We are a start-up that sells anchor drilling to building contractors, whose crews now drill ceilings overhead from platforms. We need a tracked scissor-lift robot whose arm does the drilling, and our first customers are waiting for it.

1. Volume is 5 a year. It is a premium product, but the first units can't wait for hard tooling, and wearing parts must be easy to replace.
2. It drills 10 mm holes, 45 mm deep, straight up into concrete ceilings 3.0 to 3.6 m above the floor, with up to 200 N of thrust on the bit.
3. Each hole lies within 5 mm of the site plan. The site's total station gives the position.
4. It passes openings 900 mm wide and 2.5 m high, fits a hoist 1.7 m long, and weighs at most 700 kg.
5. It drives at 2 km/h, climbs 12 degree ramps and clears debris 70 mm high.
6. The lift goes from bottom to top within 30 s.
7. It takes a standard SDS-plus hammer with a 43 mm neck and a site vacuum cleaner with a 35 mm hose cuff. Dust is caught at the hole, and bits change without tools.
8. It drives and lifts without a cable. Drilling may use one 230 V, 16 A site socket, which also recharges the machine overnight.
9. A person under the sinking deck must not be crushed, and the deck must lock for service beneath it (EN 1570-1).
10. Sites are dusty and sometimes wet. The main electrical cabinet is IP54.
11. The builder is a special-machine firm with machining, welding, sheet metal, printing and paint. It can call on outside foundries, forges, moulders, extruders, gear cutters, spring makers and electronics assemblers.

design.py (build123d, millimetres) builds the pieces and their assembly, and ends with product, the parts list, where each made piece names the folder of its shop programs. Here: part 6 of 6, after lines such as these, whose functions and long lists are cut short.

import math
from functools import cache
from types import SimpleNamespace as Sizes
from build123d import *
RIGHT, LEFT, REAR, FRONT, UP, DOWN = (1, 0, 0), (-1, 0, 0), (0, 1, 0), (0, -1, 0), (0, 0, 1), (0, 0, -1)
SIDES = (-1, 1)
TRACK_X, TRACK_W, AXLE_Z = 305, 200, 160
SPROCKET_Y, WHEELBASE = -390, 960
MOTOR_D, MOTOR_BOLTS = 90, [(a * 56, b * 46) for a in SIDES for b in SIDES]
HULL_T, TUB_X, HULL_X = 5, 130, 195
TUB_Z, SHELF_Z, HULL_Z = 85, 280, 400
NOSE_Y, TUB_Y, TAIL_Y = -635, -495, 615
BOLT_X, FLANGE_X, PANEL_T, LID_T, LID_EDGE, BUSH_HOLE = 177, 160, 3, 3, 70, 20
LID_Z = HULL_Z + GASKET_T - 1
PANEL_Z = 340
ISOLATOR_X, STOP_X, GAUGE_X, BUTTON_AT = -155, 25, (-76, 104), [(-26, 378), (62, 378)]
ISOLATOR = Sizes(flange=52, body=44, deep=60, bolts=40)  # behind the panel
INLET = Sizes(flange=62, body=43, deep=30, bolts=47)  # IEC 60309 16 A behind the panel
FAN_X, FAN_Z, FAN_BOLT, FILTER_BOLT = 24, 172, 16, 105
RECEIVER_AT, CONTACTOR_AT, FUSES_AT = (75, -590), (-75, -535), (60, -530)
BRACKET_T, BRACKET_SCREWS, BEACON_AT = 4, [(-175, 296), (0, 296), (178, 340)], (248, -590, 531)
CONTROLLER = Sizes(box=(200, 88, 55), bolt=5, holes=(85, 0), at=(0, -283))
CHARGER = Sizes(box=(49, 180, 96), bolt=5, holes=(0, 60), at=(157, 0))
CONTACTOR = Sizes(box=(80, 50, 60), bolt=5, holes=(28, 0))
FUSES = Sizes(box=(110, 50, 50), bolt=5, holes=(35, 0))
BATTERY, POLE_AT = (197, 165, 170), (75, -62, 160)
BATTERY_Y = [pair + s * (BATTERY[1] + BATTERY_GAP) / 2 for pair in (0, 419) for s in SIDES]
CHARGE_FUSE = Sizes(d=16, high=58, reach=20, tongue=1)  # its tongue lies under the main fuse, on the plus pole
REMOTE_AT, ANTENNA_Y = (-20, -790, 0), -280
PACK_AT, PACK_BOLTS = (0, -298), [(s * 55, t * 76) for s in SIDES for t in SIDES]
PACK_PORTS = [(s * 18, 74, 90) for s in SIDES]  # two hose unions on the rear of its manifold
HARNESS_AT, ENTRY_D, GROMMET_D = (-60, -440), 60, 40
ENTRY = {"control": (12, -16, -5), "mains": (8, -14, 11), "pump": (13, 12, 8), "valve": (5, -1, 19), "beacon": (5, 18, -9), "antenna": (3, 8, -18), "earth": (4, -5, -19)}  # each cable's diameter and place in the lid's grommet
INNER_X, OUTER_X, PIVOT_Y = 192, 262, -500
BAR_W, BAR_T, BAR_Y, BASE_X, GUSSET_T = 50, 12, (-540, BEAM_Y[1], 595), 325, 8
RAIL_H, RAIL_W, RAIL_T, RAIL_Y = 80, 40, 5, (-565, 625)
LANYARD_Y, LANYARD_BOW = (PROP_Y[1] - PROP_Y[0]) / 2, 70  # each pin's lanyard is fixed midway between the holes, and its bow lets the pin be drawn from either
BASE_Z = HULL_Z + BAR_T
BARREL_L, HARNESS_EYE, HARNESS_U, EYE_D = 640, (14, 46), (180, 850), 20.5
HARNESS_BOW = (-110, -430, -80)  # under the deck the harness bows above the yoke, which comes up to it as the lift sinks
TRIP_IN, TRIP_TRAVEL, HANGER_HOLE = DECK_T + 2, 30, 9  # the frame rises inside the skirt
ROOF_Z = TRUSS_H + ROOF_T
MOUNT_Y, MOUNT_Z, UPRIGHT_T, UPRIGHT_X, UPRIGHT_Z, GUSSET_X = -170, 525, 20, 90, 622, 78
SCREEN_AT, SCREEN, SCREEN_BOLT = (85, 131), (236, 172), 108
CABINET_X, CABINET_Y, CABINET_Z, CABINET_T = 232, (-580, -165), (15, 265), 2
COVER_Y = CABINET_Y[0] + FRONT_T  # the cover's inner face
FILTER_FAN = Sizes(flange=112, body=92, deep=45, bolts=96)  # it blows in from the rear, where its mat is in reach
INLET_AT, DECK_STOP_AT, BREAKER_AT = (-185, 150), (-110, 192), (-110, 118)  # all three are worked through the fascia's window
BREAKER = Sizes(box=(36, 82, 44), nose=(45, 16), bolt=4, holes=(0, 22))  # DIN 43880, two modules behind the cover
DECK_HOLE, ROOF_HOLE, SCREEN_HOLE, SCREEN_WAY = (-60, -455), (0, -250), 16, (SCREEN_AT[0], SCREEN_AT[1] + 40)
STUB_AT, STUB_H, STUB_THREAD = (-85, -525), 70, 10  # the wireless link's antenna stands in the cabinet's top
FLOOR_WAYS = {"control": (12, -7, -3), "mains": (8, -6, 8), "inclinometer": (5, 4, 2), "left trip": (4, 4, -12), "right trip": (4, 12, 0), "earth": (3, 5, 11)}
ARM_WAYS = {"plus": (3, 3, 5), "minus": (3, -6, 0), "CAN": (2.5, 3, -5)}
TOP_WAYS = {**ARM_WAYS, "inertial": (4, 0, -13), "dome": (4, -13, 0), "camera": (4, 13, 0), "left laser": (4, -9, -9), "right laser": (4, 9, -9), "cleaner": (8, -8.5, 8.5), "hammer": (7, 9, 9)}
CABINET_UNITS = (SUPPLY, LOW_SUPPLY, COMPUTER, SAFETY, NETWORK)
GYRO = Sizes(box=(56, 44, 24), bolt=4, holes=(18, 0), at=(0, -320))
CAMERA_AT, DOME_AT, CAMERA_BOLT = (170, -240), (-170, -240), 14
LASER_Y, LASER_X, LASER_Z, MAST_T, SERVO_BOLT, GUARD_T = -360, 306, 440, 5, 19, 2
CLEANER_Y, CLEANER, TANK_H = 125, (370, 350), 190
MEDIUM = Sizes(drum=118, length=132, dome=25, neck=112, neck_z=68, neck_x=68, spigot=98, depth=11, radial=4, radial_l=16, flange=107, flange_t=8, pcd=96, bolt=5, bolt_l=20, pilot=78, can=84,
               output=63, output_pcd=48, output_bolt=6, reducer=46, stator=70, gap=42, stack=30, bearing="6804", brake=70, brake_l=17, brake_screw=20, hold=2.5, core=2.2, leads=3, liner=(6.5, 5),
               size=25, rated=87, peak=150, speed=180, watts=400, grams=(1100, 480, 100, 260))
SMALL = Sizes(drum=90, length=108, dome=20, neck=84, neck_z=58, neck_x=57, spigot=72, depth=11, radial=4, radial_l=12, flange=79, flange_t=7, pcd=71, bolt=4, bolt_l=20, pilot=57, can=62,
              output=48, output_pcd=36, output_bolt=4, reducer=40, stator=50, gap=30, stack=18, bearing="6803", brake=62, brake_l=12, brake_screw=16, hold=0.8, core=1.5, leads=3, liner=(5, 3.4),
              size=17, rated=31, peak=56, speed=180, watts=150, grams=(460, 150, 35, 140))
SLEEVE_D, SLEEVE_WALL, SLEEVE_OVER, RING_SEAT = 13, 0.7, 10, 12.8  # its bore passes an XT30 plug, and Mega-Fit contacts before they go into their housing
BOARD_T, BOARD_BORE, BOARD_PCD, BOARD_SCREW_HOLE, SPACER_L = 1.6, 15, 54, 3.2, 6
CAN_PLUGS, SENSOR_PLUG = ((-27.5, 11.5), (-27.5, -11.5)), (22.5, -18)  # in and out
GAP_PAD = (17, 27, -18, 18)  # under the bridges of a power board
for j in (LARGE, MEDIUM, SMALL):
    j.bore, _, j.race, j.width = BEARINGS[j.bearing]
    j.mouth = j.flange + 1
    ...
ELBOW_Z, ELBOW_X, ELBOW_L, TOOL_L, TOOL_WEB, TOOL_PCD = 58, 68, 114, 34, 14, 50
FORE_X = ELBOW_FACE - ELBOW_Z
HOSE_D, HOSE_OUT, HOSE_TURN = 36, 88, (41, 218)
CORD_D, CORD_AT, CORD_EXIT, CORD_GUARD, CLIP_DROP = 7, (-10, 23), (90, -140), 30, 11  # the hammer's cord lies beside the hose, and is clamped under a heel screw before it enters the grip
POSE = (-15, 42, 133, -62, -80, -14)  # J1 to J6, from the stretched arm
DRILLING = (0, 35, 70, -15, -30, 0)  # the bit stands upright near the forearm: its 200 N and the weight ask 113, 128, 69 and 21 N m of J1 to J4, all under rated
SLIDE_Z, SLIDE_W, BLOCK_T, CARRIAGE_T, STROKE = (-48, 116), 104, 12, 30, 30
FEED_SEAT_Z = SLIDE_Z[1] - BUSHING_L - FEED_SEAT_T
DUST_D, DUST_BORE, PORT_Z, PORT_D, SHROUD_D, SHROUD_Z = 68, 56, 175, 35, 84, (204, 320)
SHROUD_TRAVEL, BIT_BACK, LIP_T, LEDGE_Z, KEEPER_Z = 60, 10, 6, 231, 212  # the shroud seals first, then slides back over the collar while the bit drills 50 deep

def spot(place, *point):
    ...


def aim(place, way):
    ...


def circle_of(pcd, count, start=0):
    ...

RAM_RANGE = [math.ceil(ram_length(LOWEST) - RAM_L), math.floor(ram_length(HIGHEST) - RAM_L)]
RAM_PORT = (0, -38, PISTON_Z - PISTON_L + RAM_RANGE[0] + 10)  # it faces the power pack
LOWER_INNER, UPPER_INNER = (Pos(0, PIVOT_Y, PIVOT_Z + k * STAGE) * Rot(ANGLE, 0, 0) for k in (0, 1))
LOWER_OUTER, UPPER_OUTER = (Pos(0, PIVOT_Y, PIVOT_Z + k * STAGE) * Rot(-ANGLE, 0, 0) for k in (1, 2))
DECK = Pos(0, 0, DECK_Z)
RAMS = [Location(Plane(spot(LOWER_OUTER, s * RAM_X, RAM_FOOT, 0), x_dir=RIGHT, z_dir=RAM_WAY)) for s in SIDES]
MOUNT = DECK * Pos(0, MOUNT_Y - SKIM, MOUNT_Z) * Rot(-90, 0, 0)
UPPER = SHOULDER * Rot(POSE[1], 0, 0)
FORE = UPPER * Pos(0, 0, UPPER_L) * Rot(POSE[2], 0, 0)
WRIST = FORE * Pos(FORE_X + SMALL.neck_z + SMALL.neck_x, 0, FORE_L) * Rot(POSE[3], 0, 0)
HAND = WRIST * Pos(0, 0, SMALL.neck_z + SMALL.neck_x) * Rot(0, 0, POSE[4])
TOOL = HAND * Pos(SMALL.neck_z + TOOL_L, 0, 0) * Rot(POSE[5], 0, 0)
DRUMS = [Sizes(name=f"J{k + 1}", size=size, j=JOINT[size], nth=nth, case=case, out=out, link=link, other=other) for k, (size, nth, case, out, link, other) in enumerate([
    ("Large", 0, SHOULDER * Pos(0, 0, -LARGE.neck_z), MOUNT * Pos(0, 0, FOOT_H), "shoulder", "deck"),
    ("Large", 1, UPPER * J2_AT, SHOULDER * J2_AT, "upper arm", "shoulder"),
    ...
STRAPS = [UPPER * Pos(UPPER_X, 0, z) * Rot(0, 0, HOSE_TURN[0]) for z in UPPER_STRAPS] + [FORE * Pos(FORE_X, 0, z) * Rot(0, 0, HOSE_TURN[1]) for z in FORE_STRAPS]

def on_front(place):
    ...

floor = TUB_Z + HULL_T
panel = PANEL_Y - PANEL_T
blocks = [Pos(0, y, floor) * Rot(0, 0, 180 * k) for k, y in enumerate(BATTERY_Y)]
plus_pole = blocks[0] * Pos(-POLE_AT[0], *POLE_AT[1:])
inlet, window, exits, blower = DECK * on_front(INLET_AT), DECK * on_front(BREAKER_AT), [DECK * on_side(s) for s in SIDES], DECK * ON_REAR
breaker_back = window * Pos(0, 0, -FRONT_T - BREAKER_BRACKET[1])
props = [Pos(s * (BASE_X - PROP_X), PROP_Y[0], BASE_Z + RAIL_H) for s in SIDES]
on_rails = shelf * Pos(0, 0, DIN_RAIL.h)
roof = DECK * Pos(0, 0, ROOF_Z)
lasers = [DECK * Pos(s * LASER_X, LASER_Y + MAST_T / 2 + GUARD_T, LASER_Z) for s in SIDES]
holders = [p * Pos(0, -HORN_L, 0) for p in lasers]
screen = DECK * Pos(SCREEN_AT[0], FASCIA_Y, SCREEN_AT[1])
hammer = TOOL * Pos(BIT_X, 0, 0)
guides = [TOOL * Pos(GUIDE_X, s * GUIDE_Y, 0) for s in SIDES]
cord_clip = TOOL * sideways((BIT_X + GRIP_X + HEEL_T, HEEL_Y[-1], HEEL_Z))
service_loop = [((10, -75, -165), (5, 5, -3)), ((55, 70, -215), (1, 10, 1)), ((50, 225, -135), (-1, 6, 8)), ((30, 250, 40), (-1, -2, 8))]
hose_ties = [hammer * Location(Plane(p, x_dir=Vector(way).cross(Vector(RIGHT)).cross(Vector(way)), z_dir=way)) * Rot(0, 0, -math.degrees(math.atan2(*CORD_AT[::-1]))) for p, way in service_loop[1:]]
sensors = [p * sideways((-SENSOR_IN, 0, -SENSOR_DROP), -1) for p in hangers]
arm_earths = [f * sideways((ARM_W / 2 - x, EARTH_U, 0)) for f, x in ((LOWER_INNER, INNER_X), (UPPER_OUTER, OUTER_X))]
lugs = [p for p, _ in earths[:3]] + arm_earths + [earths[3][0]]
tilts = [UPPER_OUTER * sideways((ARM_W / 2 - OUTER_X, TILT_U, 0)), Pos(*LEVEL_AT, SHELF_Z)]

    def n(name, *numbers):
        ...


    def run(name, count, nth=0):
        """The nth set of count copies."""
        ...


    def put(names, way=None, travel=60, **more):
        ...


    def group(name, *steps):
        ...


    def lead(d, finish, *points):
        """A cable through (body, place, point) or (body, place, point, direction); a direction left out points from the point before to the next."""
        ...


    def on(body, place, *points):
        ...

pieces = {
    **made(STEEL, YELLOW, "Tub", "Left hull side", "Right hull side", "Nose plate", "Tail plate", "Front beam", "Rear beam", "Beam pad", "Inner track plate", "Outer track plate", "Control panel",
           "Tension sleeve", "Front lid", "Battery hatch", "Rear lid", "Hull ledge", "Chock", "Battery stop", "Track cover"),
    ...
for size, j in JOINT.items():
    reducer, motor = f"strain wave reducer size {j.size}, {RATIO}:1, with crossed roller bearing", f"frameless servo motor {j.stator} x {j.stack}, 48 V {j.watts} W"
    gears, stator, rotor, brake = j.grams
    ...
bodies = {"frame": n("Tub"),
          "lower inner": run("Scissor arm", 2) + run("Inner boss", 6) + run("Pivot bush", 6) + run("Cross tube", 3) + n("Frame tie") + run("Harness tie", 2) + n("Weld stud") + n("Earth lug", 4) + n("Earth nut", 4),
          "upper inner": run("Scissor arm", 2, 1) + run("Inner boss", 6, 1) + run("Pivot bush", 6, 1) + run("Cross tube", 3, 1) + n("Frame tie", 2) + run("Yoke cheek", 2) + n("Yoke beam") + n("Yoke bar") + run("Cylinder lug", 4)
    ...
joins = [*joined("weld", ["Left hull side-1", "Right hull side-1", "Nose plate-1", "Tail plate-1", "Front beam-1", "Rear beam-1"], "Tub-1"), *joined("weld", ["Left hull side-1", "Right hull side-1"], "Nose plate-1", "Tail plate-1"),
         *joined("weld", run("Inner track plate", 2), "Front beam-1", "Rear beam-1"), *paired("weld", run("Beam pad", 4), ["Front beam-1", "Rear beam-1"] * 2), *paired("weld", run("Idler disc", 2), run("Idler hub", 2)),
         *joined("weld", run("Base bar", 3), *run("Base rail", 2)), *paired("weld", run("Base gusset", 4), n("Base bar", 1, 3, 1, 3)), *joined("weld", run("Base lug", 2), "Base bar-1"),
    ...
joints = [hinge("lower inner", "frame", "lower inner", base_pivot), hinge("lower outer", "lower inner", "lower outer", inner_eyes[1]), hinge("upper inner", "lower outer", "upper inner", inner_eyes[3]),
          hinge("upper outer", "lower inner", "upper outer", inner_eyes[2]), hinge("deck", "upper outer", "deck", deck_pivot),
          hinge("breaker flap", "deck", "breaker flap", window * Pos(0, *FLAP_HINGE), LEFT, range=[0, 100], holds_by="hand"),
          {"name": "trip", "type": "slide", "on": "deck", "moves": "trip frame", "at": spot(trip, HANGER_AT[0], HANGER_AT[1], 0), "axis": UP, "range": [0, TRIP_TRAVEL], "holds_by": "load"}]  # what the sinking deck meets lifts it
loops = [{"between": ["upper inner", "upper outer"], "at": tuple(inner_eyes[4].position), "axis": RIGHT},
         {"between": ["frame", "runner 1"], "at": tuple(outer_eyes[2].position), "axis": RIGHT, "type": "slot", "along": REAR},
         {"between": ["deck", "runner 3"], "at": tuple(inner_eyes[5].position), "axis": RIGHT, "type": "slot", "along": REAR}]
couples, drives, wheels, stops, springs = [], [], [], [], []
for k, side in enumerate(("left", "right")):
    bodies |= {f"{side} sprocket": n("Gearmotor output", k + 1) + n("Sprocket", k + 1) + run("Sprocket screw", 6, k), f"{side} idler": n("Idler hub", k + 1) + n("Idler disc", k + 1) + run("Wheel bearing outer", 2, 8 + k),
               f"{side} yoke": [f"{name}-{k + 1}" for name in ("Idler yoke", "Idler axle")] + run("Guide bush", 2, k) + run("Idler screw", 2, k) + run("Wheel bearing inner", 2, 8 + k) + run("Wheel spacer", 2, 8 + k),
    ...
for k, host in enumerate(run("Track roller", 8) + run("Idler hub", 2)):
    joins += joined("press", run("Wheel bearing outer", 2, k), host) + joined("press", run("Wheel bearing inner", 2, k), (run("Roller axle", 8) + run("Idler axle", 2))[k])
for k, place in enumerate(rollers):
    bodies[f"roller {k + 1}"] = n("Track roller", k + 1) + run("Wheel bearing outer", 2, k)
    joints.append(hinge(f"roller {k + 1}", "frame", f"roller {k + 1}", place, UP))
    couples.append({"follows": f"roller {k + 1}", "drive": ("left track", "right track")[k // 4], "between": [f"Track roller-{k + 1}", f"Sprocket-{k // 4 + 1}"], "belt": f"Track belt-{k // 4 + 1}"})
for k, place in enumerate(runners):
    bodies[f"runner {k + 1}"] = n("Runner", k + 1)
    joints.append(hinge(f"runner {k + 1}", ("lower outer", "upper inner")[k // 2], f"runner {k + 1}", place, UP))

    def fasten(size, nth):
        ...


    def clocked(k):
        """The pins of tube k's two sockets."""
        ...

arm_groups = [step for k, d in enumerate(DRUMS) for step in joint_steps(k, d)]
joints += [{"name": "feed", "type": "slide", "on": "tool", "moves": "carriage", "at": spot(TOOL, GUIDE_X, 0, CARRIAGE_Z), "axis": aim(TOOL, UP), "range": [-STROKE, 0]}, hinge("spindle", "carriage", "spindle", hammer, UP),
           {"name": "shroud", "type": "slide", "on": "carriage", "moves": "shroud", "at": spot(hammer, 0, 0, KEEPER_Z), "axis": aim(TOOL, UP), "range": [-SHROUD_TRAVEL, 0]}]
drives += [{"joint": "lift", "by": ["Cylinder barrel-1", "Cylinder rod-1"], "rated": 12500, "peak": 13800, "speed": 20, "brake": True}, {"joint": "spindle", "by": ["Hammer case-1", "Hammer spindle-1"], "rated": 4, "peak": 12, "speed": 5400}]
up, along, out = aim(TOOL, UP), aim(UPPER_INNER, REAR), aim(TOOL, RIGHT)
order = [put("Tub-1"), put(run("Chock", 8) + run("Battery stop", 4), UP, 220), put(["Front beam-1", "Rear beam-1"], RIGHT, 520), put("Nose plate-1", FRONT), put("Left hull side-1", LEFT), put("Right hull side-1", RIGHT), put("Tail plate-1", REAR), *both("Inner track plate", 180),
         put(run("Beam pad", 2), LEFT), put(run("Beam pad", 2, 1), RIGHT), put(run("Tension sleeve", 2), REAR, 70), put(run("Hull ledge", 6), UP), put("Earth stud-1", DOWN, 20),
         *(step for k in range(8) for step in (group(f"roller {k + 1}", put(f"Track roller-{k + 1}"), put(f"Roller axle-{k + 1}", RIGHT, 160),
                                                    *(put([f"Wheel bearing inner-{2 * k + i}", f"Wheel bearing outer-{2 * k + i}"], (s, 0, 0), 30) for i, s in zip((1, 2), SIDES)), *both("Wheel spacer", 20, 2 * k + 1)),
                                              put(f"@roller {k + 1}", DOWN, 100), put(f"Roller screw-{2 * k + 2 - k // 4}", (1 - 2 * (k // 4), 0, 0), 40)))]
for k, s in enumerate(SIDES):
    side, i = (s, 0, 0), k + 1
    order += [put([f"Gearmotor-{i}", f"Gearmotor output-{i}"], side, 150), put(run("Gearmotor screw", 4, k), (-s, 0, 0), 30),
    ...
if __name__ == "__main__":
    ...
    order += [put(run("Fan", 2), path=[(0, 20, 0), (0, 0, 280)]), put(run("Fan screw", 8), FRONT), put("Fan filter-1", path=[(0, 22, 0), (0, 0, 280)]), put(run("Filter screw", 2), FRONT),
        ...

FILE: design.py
              group("cabinet cover", put("Cabinet cover-1"), put(["Earth stud-4", "Screen grommet-1"], FRONT, 20), put(["Cabinet gasket-1", "Earth lug-6"], REAR, 20), put("Earth nut-6", REAR, 20), put(["Stop button-2", "Mains inlet-1"], FRONT),
                    put(["Breaker window-1", "Breaker flap-1"], FRONT), put("@breaker", REAR), put(run("Flange screw", 4, 1) + run("Flange screw", 4, 2), FRONT), put(n("Panel nut", 4) + run("Flange nut", 4, 1) + run("Flange nut", 4, 2), REAR)),
              put("@cabinet cover", FRONT, 120), put(run("Cabinet screw", 10), FRONT),
              group("fascia", put("Fascia-1"), put(["Screen frame-1", "Screen glass-1"], FRONT), put(run("Screen screw", 4), REAR)), put("@fascia", FRONT), put(run("Fascia screw", 2), LEFT), put(run("Fascia screw", 2, 1), RIGHT),
              put(run("Laser guard", 2), REAR, 70), *(put([f"Laser servo-{i}", f"Laser servo horn-{i}"], REAR, 30) for i in (1, 2)), put(run("Servo screw", 4), FRONT),
              *(step for i in (1, 2) for step in (group(f"laser {i}", put(f"Laser holder-{i}"), put(f"Line laser-{i}", UP), put(f"Laser set screw-{i}", FRONT)), put(f"@laser {i}", FRONT))), put(run("Holder screw", 4), FRONT),
              put(run("Foot dowel", 2) + n("Upright grommet"), REAR), put("Arm base-1", REAR), put(run("Arm base screw", 4), REAR), *arm_groups,
              put("@J1", REAR, 30), *fasten("Large", 0), put("@J2", aim(UPPER, RIGHT), 30), *fasten("Large", 1),
              group("upper tube", put("Upper tube-1"), put("Shoulder socket-1", aim(UPPER, DOWN)), put("Elbow socket-1", aim(UPPER, UP)), *clocked(0)), put("@upper tube", aim(UPPER, UP)), *fasten("Large", 2),
              put("@J3", aim(UPPER, UP)), *fasten("Medium", 0), put("Elbow-1", aim(FORE, LEFT)), *fasten("Medium", 1),
              group("forearm tube", put("Forearm tube-1"), put("Forearm socket-1", aim(FORE, DOWN)), put("Forearm socket-2", aim(FORE, UP)), *clocked(1)), put("@forearm tube", aim(FORE, UP)), *fasten("Small", 0),
              put("@J4", aim(FORE, UP)), *fasten("Small", 1), put("@J5", aim(WRIST, RIGHT)), *fasten("Small", 2), put("@J6", aim(HAND, UP)), *fasten("Small", 3), put("Tool flange-1", out), *fasten("Small", 4),
              *(put(c, in_place="tied") for c in ("Shoulder jacket-1", "Upper jacket-1", "Forearm jacket-1", *run("Wrist jacket", 2), *run("Upper strap", 2), *run("Forearm strap", 2), *run("Harness tie", 4))),
              group("carriage", put("Carriage-1"), put(run("Ball bushing", 2), up, 80), put("Slide magnet-1", aim(TOOL, FRONT)), put("Hammer bracket-1", aim(TOOL, DOWN)), put(run("Hammer bracket screw", 2), up)),
              group("slide", put("Slide frame-1"), put("@carriage", out), put(run("Feed spring seat", 2), out), put(run("Feed spring", 2), out), put(run("Guide rod", 2), up, 200), put("Prism-1", up), put("Slide sensor-1", aim(TOOL, FRONT)), put(run("Slide sensor screw", 2), aim(TOOL, FRONT))),
              put("Tool grommet-1", out, 20), put(["Tool dowel-1", "Pilot ring-1"], out), put("@slide", out), put(run("Tool screw", 4), out), put(["Hammer case-1", "Hammer grip-1", "Hammer spindle-1"], aim(TOOL, DOWN), 235), put("Clamp screw-1", aim(TOOL, FRONT)),
              put(run("Heel bar", 3), out, 80), put("Heel plate-1", out), put("Cord clip-1", out), put(run("Heel screw", 3), out, 90),
              put("Dust collar-1", up, 190), put(run("Collar screw", 2), up, 20), put("Shroud spring-1", up, 130), group("shroud", put("Shroud-1"), put("Shroud insert-1", aim(TOOL, LEFT), 15), put("Shroud insert-2", out, 15)),
              put("@shroud", up, 130), put("Shroud screw-1", aim(TOOL, LEFT), 15), put("Shroud screw-2", out, 15),
              put("Cowl-1", path=[(0, -30, 0), (0, 0, 150), (0, -300, 0)]), put(run("Cowl screw", 4), UP, 30), *(put(run("Lip screw", 3, k), (s, 0, 0), 20) for k, s in enumerate(SIDES)),
              group("rack", put("Can rack-1"), put(run("Can divider", 5), UP, 140)), put("@rack", UP), put(run("Panel screw", 2), UP),
              group("beacon", put("Beacon bracket-1"), put("Cable bush-2", DOWN, 20), put(["Beacon base-1", "Beacon lens-1"], UP), put(run("Beacon screw", 2), DOWN)), put("@beacon", FRONT, 150), put(run("Bracket screw", 3), FRONT),
              put("Instrument case-1", UP, 80), put(run("Case screw", 2), DOWN, 25), put("Antenna-1", UP, 30),
              *(put([f"Spray can-{k + 1}", f"{colour} can cap-1"], UP, 150) for k, colour in enumerate(("White", "Green", "Red", "Blue"))), put("Oil can-1", UP, 150), put(["Remote case-1", "Remote top-1"], UP)]

    # Supply rails
    #   48 V traction, 125 A fuse on the battery, 35 mm2: isolator and twin contactor, then the traction controller (both track motors, limited to 2 x 50 A on 10 mm2, with their brakes and Hall sensors; its 24 V, 1 A output
    #     runs the hull's fans) and, through the fuse box's 32 A on 6 mm2, the power pack (25 A). Nothing else feeds this rail.
    #   Charging, 6 A on 2.5 mm2: the charger's plus lead ends in a 15 A fuse that is bolted to the plus pole, and its minus lead at the fuse box's minus bar, clear of the blocks and their links.
    #   48 V control, 10 A fuse, 1.5 mm2: tapped between isolator and contactor, so that it lives while the contactor is open; receiver, gauges, beacon and, up the control harness, the 24 V converter.
    #   24 V, 10 A: computer, safety controller, switch, screen, filter fan, cameras, inertial unit, laser servos, lasers, both inclinometers and trip sensors; contactor coils, pump relay and lowering valve.
    #   230 V, 16 A, 2.5 mm2: from the site through the mains inlet and the residual-current breaker to the arm supply (5 A), through the safety controller's relays to the hammer (3 A) and the cleaner (5 A),
    #     and down the mains harness to the charger (2 A). Cabinet, its cover, deck, hull and the two scissor frames that carry the harness have earth studs. The breaker is reset and tested under its flap.
    #   48 V arm, 20 A and 30 A for 4 s, with a CAN pair: arm supply, the safety controller's two contactors, then each board in turn; 2.5 mm2 on Mega-Fit plugs (21 A) as far as J3, and from there, for the wrist's
    #     10 A peak, 1.5 mm2 on XT30 plugs (15 A). A board drives its motor and brake and reads both rings. J1 and J2, 16 A and 30 A peak, have two 1.5 mm2 leads a phase, each in a Mega-Fit contact of its own
    #     (15 A continuous); J3, 16 A peak, has one; a joint board gives 6 A peak on 0.5 mm2. Brakes hold while power is off, and each board stores its turn count.
    #     The slide sensor takes 12 V from the last joint board. The CAN pair has 120 ohm at each end: in the safety controller's port, and on the last joint board, whose solder jumper is shut.
    #   Stop circuit: the panel's stop button and the receiver's relays come up the control harness, and the deck's button by its own cable, to the safety controller, in two channels. Any of them opens the main
    #     contactor, the arm's contactors and the tool relays, and shuts the valve; all brakes fall in. A push button on the panel resets it.
    #   Lift: the remote only asks. The safety controller runs the pump while the arm stands in the pose drawn and the inclinometer shows the deck under the height that the surveyed ceiling allows, and stops it
    #     as soon as the slide sensor moves. The four trip sensors, in series, shut the lowering valve. A flow regulator behind that valve lets the deck sink no faster than it rises.
    #   Travel: here too the remote only asks. The receiver talks to the safety controller alone, which sends the command down the control harness, and drives the traction controller's two-channel safe stop and
    #     safe speed inputs through the terminal box. Full speed: only with the scissor arms under 15 degrees, the arm in the pose drawn, and the hull's tilt under 15 degrees. Creep, 0.1 m/s: with the deck higher, if the
    #     tilt is under 3 degrees, which the pump needs too. None, with the brakes in: beyond these tilts with the deck up, with the arm out of that pose, with a tool relay closed, or with the slide off its rest.
    here, wire, earth = Location(), "black rubber", "#7fb53a rubber"

    def terminal(body, place, unit, where, x=0, strip=-1):
        return body, place, (where[0] + x, where[1] + strip * 0.36 * unit.box[1], unit.box[2] - 8), UP

    def reverse(points):
        return [(*p[:3], *(tuple(-v for v in way) for way in p[3:])) for p in points[::-1]]

    def hull(*points):
        return on("frame", here, *points)

    def deck(*points):
        return on("deck", DECK, *points)

    def link(start, *rest):
        """From a terminal through points to another terminal."""
        return [start, *rest[:-1], *reverse([rest[-1]])]

    def bus_plug(d, core, side):
        """Where a core of the bus (plus, minus, CAN) meets the board, on its way in (0) or out (1)."""
        b = d.j.board
        x, y, way = b.bus_plugs[side]
        return *(CAN_PLUGS[side] if core == 2 else (x, y + way * b.bus_pitch * (core - 0.5))), d.j.board_z + BOARD_T

    def through_sleeve(d, core):
        (u, v), (x, y, z), high = CORES[core], bus_plug(d, core, 0), d.j.board.plug_h
        return on(d.other, d.out, ((u, v, 0), UP), ((u, v, z + SLEEVE_OVER), UP)) + on(d.link, d.case, ((x / 2, y / 2, z + high + 9), (x, y, 0)), ((x, y, z + high), DOWN), ((x, y, z), DOWN))

    def through_neck(d, core):
        j, (u, v), (x, y, z) = d.j, CORES[core], bus_plug(d, core, 1)
        edge, lane, high = max(j.waist, j.brake / 2, j.board.flat) + 2.5, -1.5 * j.board.motor_pitch - 4 - 3.2 * core, j.board.plug_h
        return on(d.link, d.case, ((x, y, z), UP), ((x, y, z + high), UP), ((x + 9, y, z + high + 9), RIGHT), ((edge - 20, lane, z + high + 5), (3, 0, -1)), ((edge, lane, z - 2), DOWN), ((edge, lane, j.neck_z + 22), DOWN),
                  ((j.neck_x, v, j.neck_z + u), RIGHT))

    def motor_lead(d, k):
        """The first three leads go to the plug's inner row, and arch over those of its outer row."""
        j, b, z, (row, phase) = d.j, d.j.board, d.j.board_z + BOARD_T, divmod(k, 3)
        u, v = circle_of(1.01 * j.core / math.sin(math.pi / j.leads), j.leads)[k]
        x, y, over = b.motor_plug[0] + b.motor_pitch * (row - (b.rows - 1) / 2), b.motor_pitch * (phase - 1), (j.leads // 3 - 1 - row) * (j.core + 0.4)
        out = min(6 * j.core + over + b.motor_pitch * (b.rows - 1 - row), j.drum / 2 - 14.5 - x)
        aside, edge = math.sqrt(max((6 * j.core) ** 2 - out ** 2, 0)), max(b.flat, j.lead) + j.core + over
        return lead(j.core, "red rubber", *on(d.link, d.case, ((j.lead + u, v, j.stator_z + j.stack), UP), ((j.lead + u, v, j.brake_z), UP), ((edge, y, z - BOARD_T), UP), ((x + out, y + aside, z + b.plug_h), UP),
                                              ((x + out / 2, y + aside / 2, z + b.plug_h + 3 * j.core + over), (-out, -aside, 0)), ((x, y, z + b.plug_h), DOWN), ((x, y, z), DOWN)))

    def brake_lead(d):
        b, z = d.j.board, d.j.board_z
        return lead(2, wire, *on(d.link, d.case, ((min(b.flat - 7, GAP_PAD[1] + 4), 11, z - SPACER_L), UP), ((b.flat + 1.6, 14, z + 1), UP), (b.flat - 2, 17, z + 14), ((*b.brake_plug, z + BOARD_T), DOWN)))

    def harness(name, high):
        """From the lid up the lower inner and upper outer arms, with a loop at their pivot, and into the cabinet."""
        z = HARNESS_EYE[1] + high
        return [*entry(name), *on("lower inner", LOWER_INNER, *(((HARNESS_EYE[0] - INNER_X, u, z), REAR) for u in (*HARNESS_U, 1040)), (-190 + high, 1190 + high, 20)),
                *on("upper outer", UPPER_OUTER, *(((HARNESS_EYE[0] - OUTER_X, u, z), FRONT) for u in (1020, *HARNESS_U[::-1]))), *over_yoke(2 * high), *deck_hole(name)]

    def hose_tie(place, d=1.4):
        """A cable tie round hose and cord."""
        big, small, reach = (HOSE_D + d) / 2, (CORD_D + d) / 2, math.hypot(*CORD_AT)
        flank = math.acos((big - small) / reach)
        arcs = [(0, big, flank + (2 * math.pi - 2 * flank) * k / 4) for k in range(5)] + [(reach, small, flank * k) for k in (-1, 0, 1)]
        return lead(d, "black plastic", *on("carriage", place * Rot(0, 0, math.degrees(math.atan2(*CORD_AT[::-1]))),
                                            *(((x + r * math.cos(a), r * math.sin(a), 0), (-math.sin(a), math.cos(a), 0)) for x, r, a in [*arcs, arcs[0]])))

    CORES = circle_of(4, 3, 60)  # in the sleeves
    in_tub, in_nose = Pos(0, 0, floor), Pos(0, 0, SHELF_Z)
    pole = lambda k, s: ("frame", blocks[k], (-s * POLE_AT[0], *POLE_AT[1:]), UP)
    controller = lambda x: terminal("frame", in_tub, CONTROLLER, CONTROLLER.at, x)
    supply, low_supply, computer, safety, network = (lambda x, strip=-1, u=u: terminal("deck", on_rails, u, u.at, x, strip) for u in CABINET_UNITS)
    breaker = lambda x, s: ("deck", breaker_back, (x, s * BREAKER.box[1] / 2, 8), (0, s, 0))  # fed from below, with the loads above
    contactor, fuses, charger = (lambda x, strip=-1, u=u, p=p: terminal("frame", in_nose, u, p, x, strip) for u, p in ((CONTACTOR, CONTACTOR_AT), (FUSES, FUSES_AT), (CHARGER, CHARGER.at)))
    lug = lambda k: (("frame", "deck", "deck", "lower inner", "upper outer", "deck")[k], lugs[k], (0, 20, 3), REAR)
    sensor = lambda k: ("deck", sensors[k], (0, 0, 35), UP)
    along_arm = lambda x, y: [(body, p, (HOSE_OUT + x, y, 0), UP) for body, p in zip(("upper arm", "upper arm", "forearm", "forearm"), STRAPS)]
    behind = lambda x, z, deep: ("frame", here, (x, panel + deep, z), REAR)
    entry = lambda name: hull(*(((HARNESS_AT[0] + ENTRY[name][1], HARNESS_AT[1] + ENTRY[name][2], LID_Z + z), UP) for z in (-6, 10)))
    roof_hole = lambda name: deck(*(((ROOF_HOLE[0] + TOP_WAYS[name][1], ROOF_HOLE[1] + TOP_WAYS[name][2], z), UP) for z in (CABINET_Z[1] - 15, ROOF_Z + 6)))
    deck_hole = lambda name: deck(*(((DECK_HOLE[0] + FLOOR_WAYS[name][1], DECK_HOLE[1] + FLOOR_WAYS[name][2], z), UP) for z in (-20, 40)))
    over_yoke = lambda behind: deck(((HARNESS_BOW[0], HARNESS_BOW[1] + behind, HARNESS_BOW[2]), (4, -2, 1)))
    between_blocks = lambda k: (BATTERY_Y[k] + BATTERY_Y[k + 1]) / 2
    cables = [
        lead(12, wire, *link(("frame", plus_pole, (0, 0, CHARGE_FUSE.tongue + 24), UP), *hull(((-82, -195, 325), FRONT), ((-140, -330, 345), FRONT), ((ISOLATOR_X, -480, PANEL_Z + 11), FRONT)), behind(ISOLATOR_X, PANEL_Z + 11, ISOLATOR.deep))),
        *(lead(12, wire, *link(a, *hull(*over), b)) for a, over, b in ((pole(0, -1), [((75, between_blocks(0), 305), REAR)], pole(1, 1)), (pole(1, -1), [((-75, between_blocks(1), 312), REAR)], pole(2, 1)),
                                                                      (pole(2, -1), [((75, between_blocks(2), 305), REAR)], pole(3, 1)), (pole(3, -1), [((-45, 510, 320), FRONT), ((-20, 200, 325), FRONT), ((20, -250, 320), FRONT)], controller(20)))),
        lead(12, wire, behind(ISOLATOR_X, PANEL_Z - 11, ISOLATOR.deep), *hull(((CONTACTOR_AT[0] - CONTACTOR.box[0] / 2, CONTACTOR_AT[1] - 5, PANEL_Z - 11), RIGHT))),
        lead(12, wire, *link(contactor(8), *hull(((-65, -512, 374), REAR), ((-50, -480, 330), (0, 1, -2)), (-35, -370, 250)), controller(-30))),
        *(lead(12, wire, *link(contactor(a), *hull((((CONTACTOR_AT[0] + FUSES_AT[0] + a + b) / 2, y, 378), RIGHT)), fuses(b))) for a, b, y in ((-22, -30, -562), (22, -16, -540))),
        lead(12, wire, *link(controller(36), *hull((42, -370, 250), ((50, -475, 325), (0, -1, 2)), ((56, -508, 364), FRONT)), fuses(-2))),
        lead(5, wire, *link(fuses(8), *hull(((-5, -525, 366), LEFT)), contactor(-6))),
        lead(13, wire, fuses(20), *hull(((62, -510, 366), (-1, 1, 0)), ((5, -445, 355), LEFT)), *entry("pump"), *hull(((-5, -432, 464), RIGHT), ((68, -428, 469), RIGHT), ((110, PACK_AT[1] - 50, LID_Z + LID_T + 66), REAR))),
        lead(5, wire, fuses(28), *hull((62, -505, 350), ((-30, -425, 362), LEFT)), *entry("valve"), *hull((-45, -438, 485), (-14, -436, 496), ((0, PACK_AT[1] - 112, LID_Z + LID_T + 90), REAR))),
        lead(5, wire, *link(charger(-14), *hull((70, -110, 385), (-58, -130, 346)), ("frame", plus_pole, (-CHARGE_FUSE.reach, 0, CHARGE_FUSE.high), UP))),
        lead(5, wire, *link(charger(16), *hull(((173, -85, 386), FRONT), (173, -120, 330), ((172, -200, 284), FRONT), ((165, -420, 284), FRONT), (120, -480, 340)), fuses(36, 1))),
        lead(4, earth, charger(10), *hull((150, -85, 384), (140, -102, 330), (146, -100, 296)), *reverse([lug(0)])),
        lead(4, earth, lug(0), *hull((128, -112, 300), ((110, -170, 340), FRONT), ((-20, -455, 355), LEFT)), *entry("earth"), *on("lower inner", LOWER_INNER, (-120, 110, -20), (-155, 130, 0)), *reverse([lug(3)])),
        *(lead(d, wire, *link(controller(s * (50 + 6 * k)), *hull((s * (52 + 11 * k), -345, 245)), ("frame", here, (s * (52 + 11 * k), SPROCKET_Y, AXLE_Z + MOTOR_D / 2), UP))) for s in SIDES for k, d in enumerate((6, 7, 7, 7))),
        lead(6, wire, *link(behind(STOP_X, PANEL_Z, 40), *hull((40, -578, 352), (80, -570, 360)), fuses(33))),
        lead(7, wire, *link(("frame", here, (RECEIVER_AT[0] + 3, RECEIVER_AT[1] + 1, SHELF_Z - HULL_T), UP), *hull(((80, -590, 330), UP), ((88, -570, 352), REAR)), fuses(37))),
        lead(6, wire, *link(fuses(-38, 1), *hull(((16, -490, 342), REAR), (5, -390, 255)), controller(5))),  # the safety controller's command, safe stop and safe speed
        lead(5, wire, *on("frame", tilts[1], ((0, -14, 18), UP), ((0, -34, 36), FRONT)), *hull(((-160, -130, 284), FRONT), ((-160, -350, 284), FRONT), (-85, -425, 300), (10, -450, 325), ((31, -488, 344), FRONT)), *reverse([fuses(-30, 1)])),
        *(lead(3, wire, *link(behind(x, z, deep), *hull((x + 12, -582, z + 4), (55 + x / 4, -566, 352)), fuses(12 + x / 25))) for x, z, deep in [*((x, PANEL_Z + 10, 42) for x in GAUGE_X), *((x, z, 30) for x, z in BUTTON_AT)]),
        *(lead(3, wire, *link(("frame", here, (s * FAN_X, TUB_Y + 8, FAN_Z + 20), UP), *hull(((s * FAN_X, TUB_Y + 8, FAN_Z + 32), UP), (s * 12, -420, 235)), controller(s * 4 - 10))) for s in SIDES),
        lead(5, wire, *hull((BEACON_AT, DOWN), (232, -572, 492), ((200, -555, 488), LEFT), (150, -545, 490), (90, -495, 490), (-20, -452, 450)), *reverse(entry("beacon")), *hull((0, -480, 368), (50, -520, 356)), *reverse([fuses(4)])),
        lead(3, wire, *hull(((BASE_X - 17, ANTENNA_Y - 15, BASE_Z + RAIL_H + 4), FRONT), (295, -360, 502), (276, -400, 500), (270, -425, 455), ((245, -445, 416), LEFT), ((0, -460, 416), LEFT), (-40, -460, 428)), *reverse(entry("antenna")),
             *hull((-18, -490, 350), (-10, -572, 320), (62, -594, 300), ((RECEIVER_AT[0] - 2, RECEIVER_AT[1] - 4.5, SHELF_Z - HULL_T), DOWN))),
        lead(12, wire, fuses(-9), *hull(((30, -510, 368), (-1, 1, 0)), ((-30, -452, 352), LEFT)), *harness("control", -4), *deck(((-67, -462, 120), UP), (-112, -476, 178)), *reverse([safety(12)])),
        lead(8, wire, charger(2), *hull(((135, -90, 386), (-1, -1, 0)), ((60, -250, 365), FRONT), ((-60, -395, 360), FRONT)), *harness("mains", 6), *deck(((-62, -447, 150), UP), (-85, -490, 198)), *reverse([breaker(0, 1)])),
        lead(5, wire, *on("upper outer", tilts[0], ((0, -14, 18), UP), (0, -30, 40)), *on("upper outer", UPPER_OUTER, ((HARNESS_EYE[0] + 6.5 - OUTER_X, HARNESS_U[0], HARNESS_EYE[1] + 3.5), FRONT)), *over_yoke(25), *deck_hole("inclinometer"), *deck((-60, -455, 170), (-120, -465, 208)), *reverse([safety(2)])),
        lead(4, earth, lug(4), *on("upper outer", arm_earths[1], (-8, 40, 18)), *deck((-150, -400, -45), (-40, -400, -40), (-10, -460, -14)), *reverse([lug(1)])),
        *(lead(2, "steel", *on("frame", p, ((0, 10, 6.5), REAR), ((0, LANYARD_Y / 2, LANYARD_BOW), REAR), ((0, LANYARD_Y, 0), DOWN))) for p in props),  # lanyards
        # Each hydraulic hose bows outward while the lift is up, and draws out under the middle cross tube as it sinks
        *(lead(11, wire, ("frame", Pos(*PACK_AT, LID_Z + LID_T), port, REAR), *hull(((s * 140, -40, 440), (s, 1, 1))), (f"{side} barrel", ram, RAM_PORT, REAR))
          for side, s, ram, port in zip(("left", "right"), SIDES, RAMS, PACK_PORTS)),
        *(lead(4, wire, *link(sensor(2 * k + 1), *deck(((s * 316, 500, -50), FRONT), ((s * 316, -500, -50), FRONT)), sensor(2 * k))) for k, s in enumerate(SIDES)),
        lead(4, wire, sensor(0), *deck((-300, -570, -45), (-250, -590, -18), (-120, -575, -20), (-60, -490, -40)), *deck_hole("left trip"), *deck((-58, -470, 165), (-125, -480, 216)), *reverse([safety(-4)])),
        lead(4, wire, sensor(2), *deck((300, -570, -45), (250, -590, -18), (100, -560, -20), (-10, -455, -40)), *deck_hole("right trip"), *deck((-52, -460, 175), (-125, -470, 224)), *reverse([safety(-9)])),
        lead(3, earth, lug(1), *deck((-22, -450, -18), (-42, -432, -32)), *deck_hole("earth"), *deck((-44, -462, 58), (-50, -492, 34)), *reverse([lug(2)])),
        *(lead(3, earth, start, *deck(*over, (-75, -495, 34)), *reverse([lug(2)])) for start, over in (
            (("deck", inlet, (8, -8, -INLET.deep), DOWN), [(-165, -530, 110), (-125, -510, 55)]), (breaker(10, -1), [(-98, -525, 52)]), (lug(5), [(-45, -555, 40), (-88, -530, 42)]))),
        lead(4, wire, *link(computer(-50), *deck((-95, -392, 165)), safety(24, 1))),
        lead(8, wire, *link(("deck", inlet, (-5, 5, -INLET.deep), DOWN), *deck(((-190, -524, 128), DOWN), (-175, -528, 80), ((-145, -540, 48), RIGHT)), breaker(-8, -1))),
        lead(6, wire, *link(("deck", DECK * on_front(DECK_STOP_AT), (0, 0, -40), DOWN), *deck(((-140, -512, 205), LEFT)), safety(-22))),
        *(lead(d, wire, *link(a, *deck(over), b)) for d, a, over, b in (
            (8, breaker(12, 1), (20, -520, 205), supply(0)), (8, breaker(-12, 1), (-140, -470, 190), safety(17, 1)), (8, supply(0, 1), (0, -400, 205), safety(8, 1)),  # mains to the arm supply and the tool relays; 48 V back to the contactors
            (6, safety(22), (-80, -502, 165), low_supply(-15)), (6, low_supply(0), (-95, -488, 238), safety(-15)), (6, low_supply(10, 1), (20, -392, 160), computer(35)), (6, computer(-60), (-115, -376, 150), network(0)))),
        lead(5, wire, *link(computer(55), *deck((62, -460, 175), ((SCREEN_WAY[0], COVER_Y + 10, SCREEN_WAY[1]), FRONT)), ("deck", screen, (0, 38, SCREEN_WAY[1] - SCREEN_AT[1]), REAR))),
        lead(3, wire, *link(computer(-35, 1), ("deck", blower, (0, -FILTER_FAN.body / 2, -30), (0, -1, 0)))),
        lead(3, wire, *link(network(-12), *deck((-160, -420, 236), ((-108, -505, 234), (1, -1, 0))), ("deck", DECK, (*STUB_AT, CABINET_Z[1] - STUB_THREAD), DOWN))),
        lead(4, wire, computer(5, 1), *roof_hole("inertial"), *deck((0, -280, 325)), *reverse([("deck", roof, (GYRO.at[0], GYRO.at[1] + 22, 12), REAR)])),
        *(lead(4, wire, network(8 * s, 1), *roof_hole(name), *deck(((s * 60, -250, 335), (s, 0, 0)), ((x + s * r, y, 330), (s, 0, 0)))) for name, s, (x, y), r in (("dome", -1, DOME_AT, -58), ("camera", 1, CAMERA_AT, -24))),
        *(lead(4, wire, computer(5 + 20 * s, 1), *roof_hole(f"{side} laser"), *deck(((s * 70, -265, 350), (s, 0, 0)), (s * 140, -308, 370), (s * 250, -305, 400), ((s * LASER_X, LASER_Y + 40.5, LASER_Z), FRONT)))
          for side, s in zip(("left", "right"), SIDES)),
        *(lead(2, wire, *on(f"{side} laser", p, ((0, -12, 6), DOWN), ((0, -12, -18), DOWN)), *on("deck", q, (s * 25, -18, -32), (s * 42, 0, -25), ((s * 24, 20, -10), (-s, 0, 0)))) for side, s, p, q in zip(("left", "right"), SIDES, holders, lasers)),
        *(lead(d if k < 3 or name == "CAN" else MEDIUM.core, wire, *points) for core, ((name, (d, a, b)), (u, v)) in enumerate(zip(ARM_WAYS.items(), CORES)) for k, points in enumerate((
            [safety(4 * core - 24, 1), *deck((a - 110, b - 330, 195)), *roof_hole(name), *deck((a, b - 245, 470)), *on("deck", MOUNT, ((a, b, -UPRIGHT_T - 5), UP), ((a, b, 5), UP)), *through_sleeve(DRUMS[0], core)],
            [*through_neck(DRUMS[0], core)[:-1], *through_sleeve(DRUMS[1], core)],
            [*through_neck(DRUMS[1], core), *reverse(through_neck(DRUMS[2], core))],
            [*reverse(through_sleeve(DRUMS[2], core)), *on("forearm", FORE, ((FORE_X + u, v, ELBOW_X), UP)), *reverse(through_neck(DRUMS[3], core))],
            *([*reverse(through_sleeve(a, core)), *reverse(through_neck(b, core)[:-1])] for a, b in zip(DRUMS[3:], DRUMS[4:]))))),
        lead(4, wire, *on("hand", DRUMS[5].case * Pos(0, 0, SMALL.board_z + BOARD_T), ((*SENSOR_PLUG, 0), UP), ((*SENSOR_PLUG, 14), UP), ((11, -9, 28), (-11, 9, 0))), *on("tool", DRUMS[5].out, ((0, 0, SMALL.board_z + 15), DOWN), ((0, 0, 0), DOWN)),
             *on("tool", TOOL, ((1, 0, 0), RIGHT), ((13.4, -13, 0), FRONT), ((13.4, -47, 0), FRONT), ((13.4, -SLIDE_W / 2 - 8, 14), UP))),
        *(motor_lead(d, k) for d in DRUMS for k in range(d.j.leads)), *map(brake_lead, DRUMS),
        lead(8, wire, safety(-1, 1), *deck((-90, -345, 190)), *roof_hole("cleaner"), *deck((-20, -225, 350), ((0, MOUNT_Y - 10, 365), REAR), (10, -110, 350), ((20, -38, 260), (0, 0.6, -0.8)))),
        *map(hose_tie, hose_ties),
        # The hammer's cord is gripped at each strap, and has the hose's slack at shoulder and elbow; past the wrist it is tied to the hose's service loop, and the clip on the heel plate takes its pull
        lead(CORD_D, wire, safety(-10, 1), *deck((-85, -355, 178)), *roof_hole("hammer"), *deck((22, -225, 350), ((30, MOUNT_Y - 10, 365), REAR), (120, -135, 335), (195, -80, 345), (245, -22, 410), ((286, 68, 498), (-1, 6, 8))),
             *along_arm(*CORD_AT)[:2], *on("upper arm", UPPER, (177, 125, 534), (58, 119, 526), (-16, 42, 520)), *along_arm(*CORD_AT)[2:], *on("forearm", FORE, (-27, -91, 505)), *on("carriage", hammer, (19, -94, -181)),
             *(("carriage", p, (*CORD_AT, 0), UP) for p in hose_ties), *on("carriage", hammer, ((50, 208, 85), FRONT), ((42, 174, 35), DOWN), (34, 158, -55)),
             ("carriage", cord_clip, (CLIP_DROP, 0, CORD_D / 2 + 1.2), FRONT), *on("carriage", hammer, ((30, 32, -125), DOWN), ((10, 62, -198), (-1, 3, 0)), *(((0, CORD_EXIT[0], CORD_EXIT[1] - z), UP) for z in (CORD_GUARD, 0)))),

        lead(HOSE_D, wire, *deck(((0, CLEANER_Y + CLEANER[1] / 2 + 34, 140), REAR), (60, 400, 105), (165, 335, 70), (216, 170, 80), (216, 20, 190), (205, -92, 312), (315, 62, 505)),
             *along_arm(0, 0)[:2], *on("upper arm", UPPER, (190, 135, 555), (50, 135, 545), (-38, 45, 535)), *along_arm(0, 0)[2:], *on("forearm", FORE, (-30, -65, 510)),
             *on("carriage", hammer, *service_loop, (10, 180, 150), ((0, 70, PORT_Z), FRONT)))]
    product = {
        "name": "Tracked scissor-lift robot for drilling ceilings", "yearly": 5, "pieces": pieces, "bodies": bodies, "joins": joins, "joints": joints, "loops": loops, "couples": couples, "drives": drives, "cables": cables, "order": order,
        "stops": [*stops, *({"joint": "lift", "at": end, "between": ["Cylinder rod-1", "Cylinder barrel-1"]} for end in RAM_RANGE), *({"joint": "feed", "at": end, "between": ["Carriage-1", "Slide frame-1"]} for end in (-STROKE, 0)),
                  {"joint": "shroud", "at": 0, "between": ["Shroud screw-1", "Dust collar-1"]}, {"joint": "shroud", "at": -SHROUD_TRAVEL, "between": ["Shroud-1", "Dust collar-1"]},
                  {"joint": "trip", "at": 0, "between": ["Trip side bar-1", "Hanger screw-1"]}, {"joint": "trip", "at": TRIP_TRAVEL, "between": ["Trip side bar-1", "Hanger tab-1"]}],
        "springs": springs + [{"copy": f"Feed spring-{k + 1}", "from": ["tool", spot(p, 0, 0, SLIDE_Z[0])], "to": ["carriage", spot(p, 0, 0, FEED_SEAT_Z)]} for k, p in enumerate(guides)]
        + [{"copy": "Shroud spring-1", "from": ["carriage", spot(hammer, 0, 0, LEDGE_Z)], "to": ["shroud", spot(hammer, 0, 0, SHROUD_Z[1] - LIP_T)]}],
        "rolls": {"along": FRONT, "wheels": wheels},
        "tools": [{"on": "Tool flange-1", "at": tuple(TOOL.position), "payload_kg": 5}],
        "beside": ["Remote case-1", "Remote top-1"],
        "spec": {"grams": 620000, "volts": 48,
                 "loads": [{"on": "Hammer spindle-1", "newtons": 200, "way": aim(TOOL, DOWN), "at": spot(hammer, 0, 0, SHROUD_Z[1] - BIT_BACK)}],  # the drilling thrust
                 "flows": [{"of": "air", "bar": 0.2, "in": spot(hammer, 20, 0, SHROUD_Z[1] - 10), "out": spot(hammer, 0, 66, PORT_Z), "bore": 20}]},
        "show": [{"move": {"lift": RAM_RANGE[0]}, "seconds": 1}, {"move": {"roll": 400}, "seconds": 1}, {"move": {"lift": 20}, "seconds": 1.2},
                 {"move": {**{d.name: to - start for d, to, start in zip(DRUMS, DRILLING, POSE)}, "left laser": -20, "right laser": 20}, "seconds": 1.2},
                 {"move": {"shroud": -SHROUD_TRAVEL, "feed": -15, "spindle": 1440}, "seconds": 1}, {"move": {"shroud": 0, "feed": 0, "J1": 0, "J2": 0, "J3": 0, "J4": 0, "J5": 0, "J6": 0, "lift": 0}, "seconds": 1.2}]}
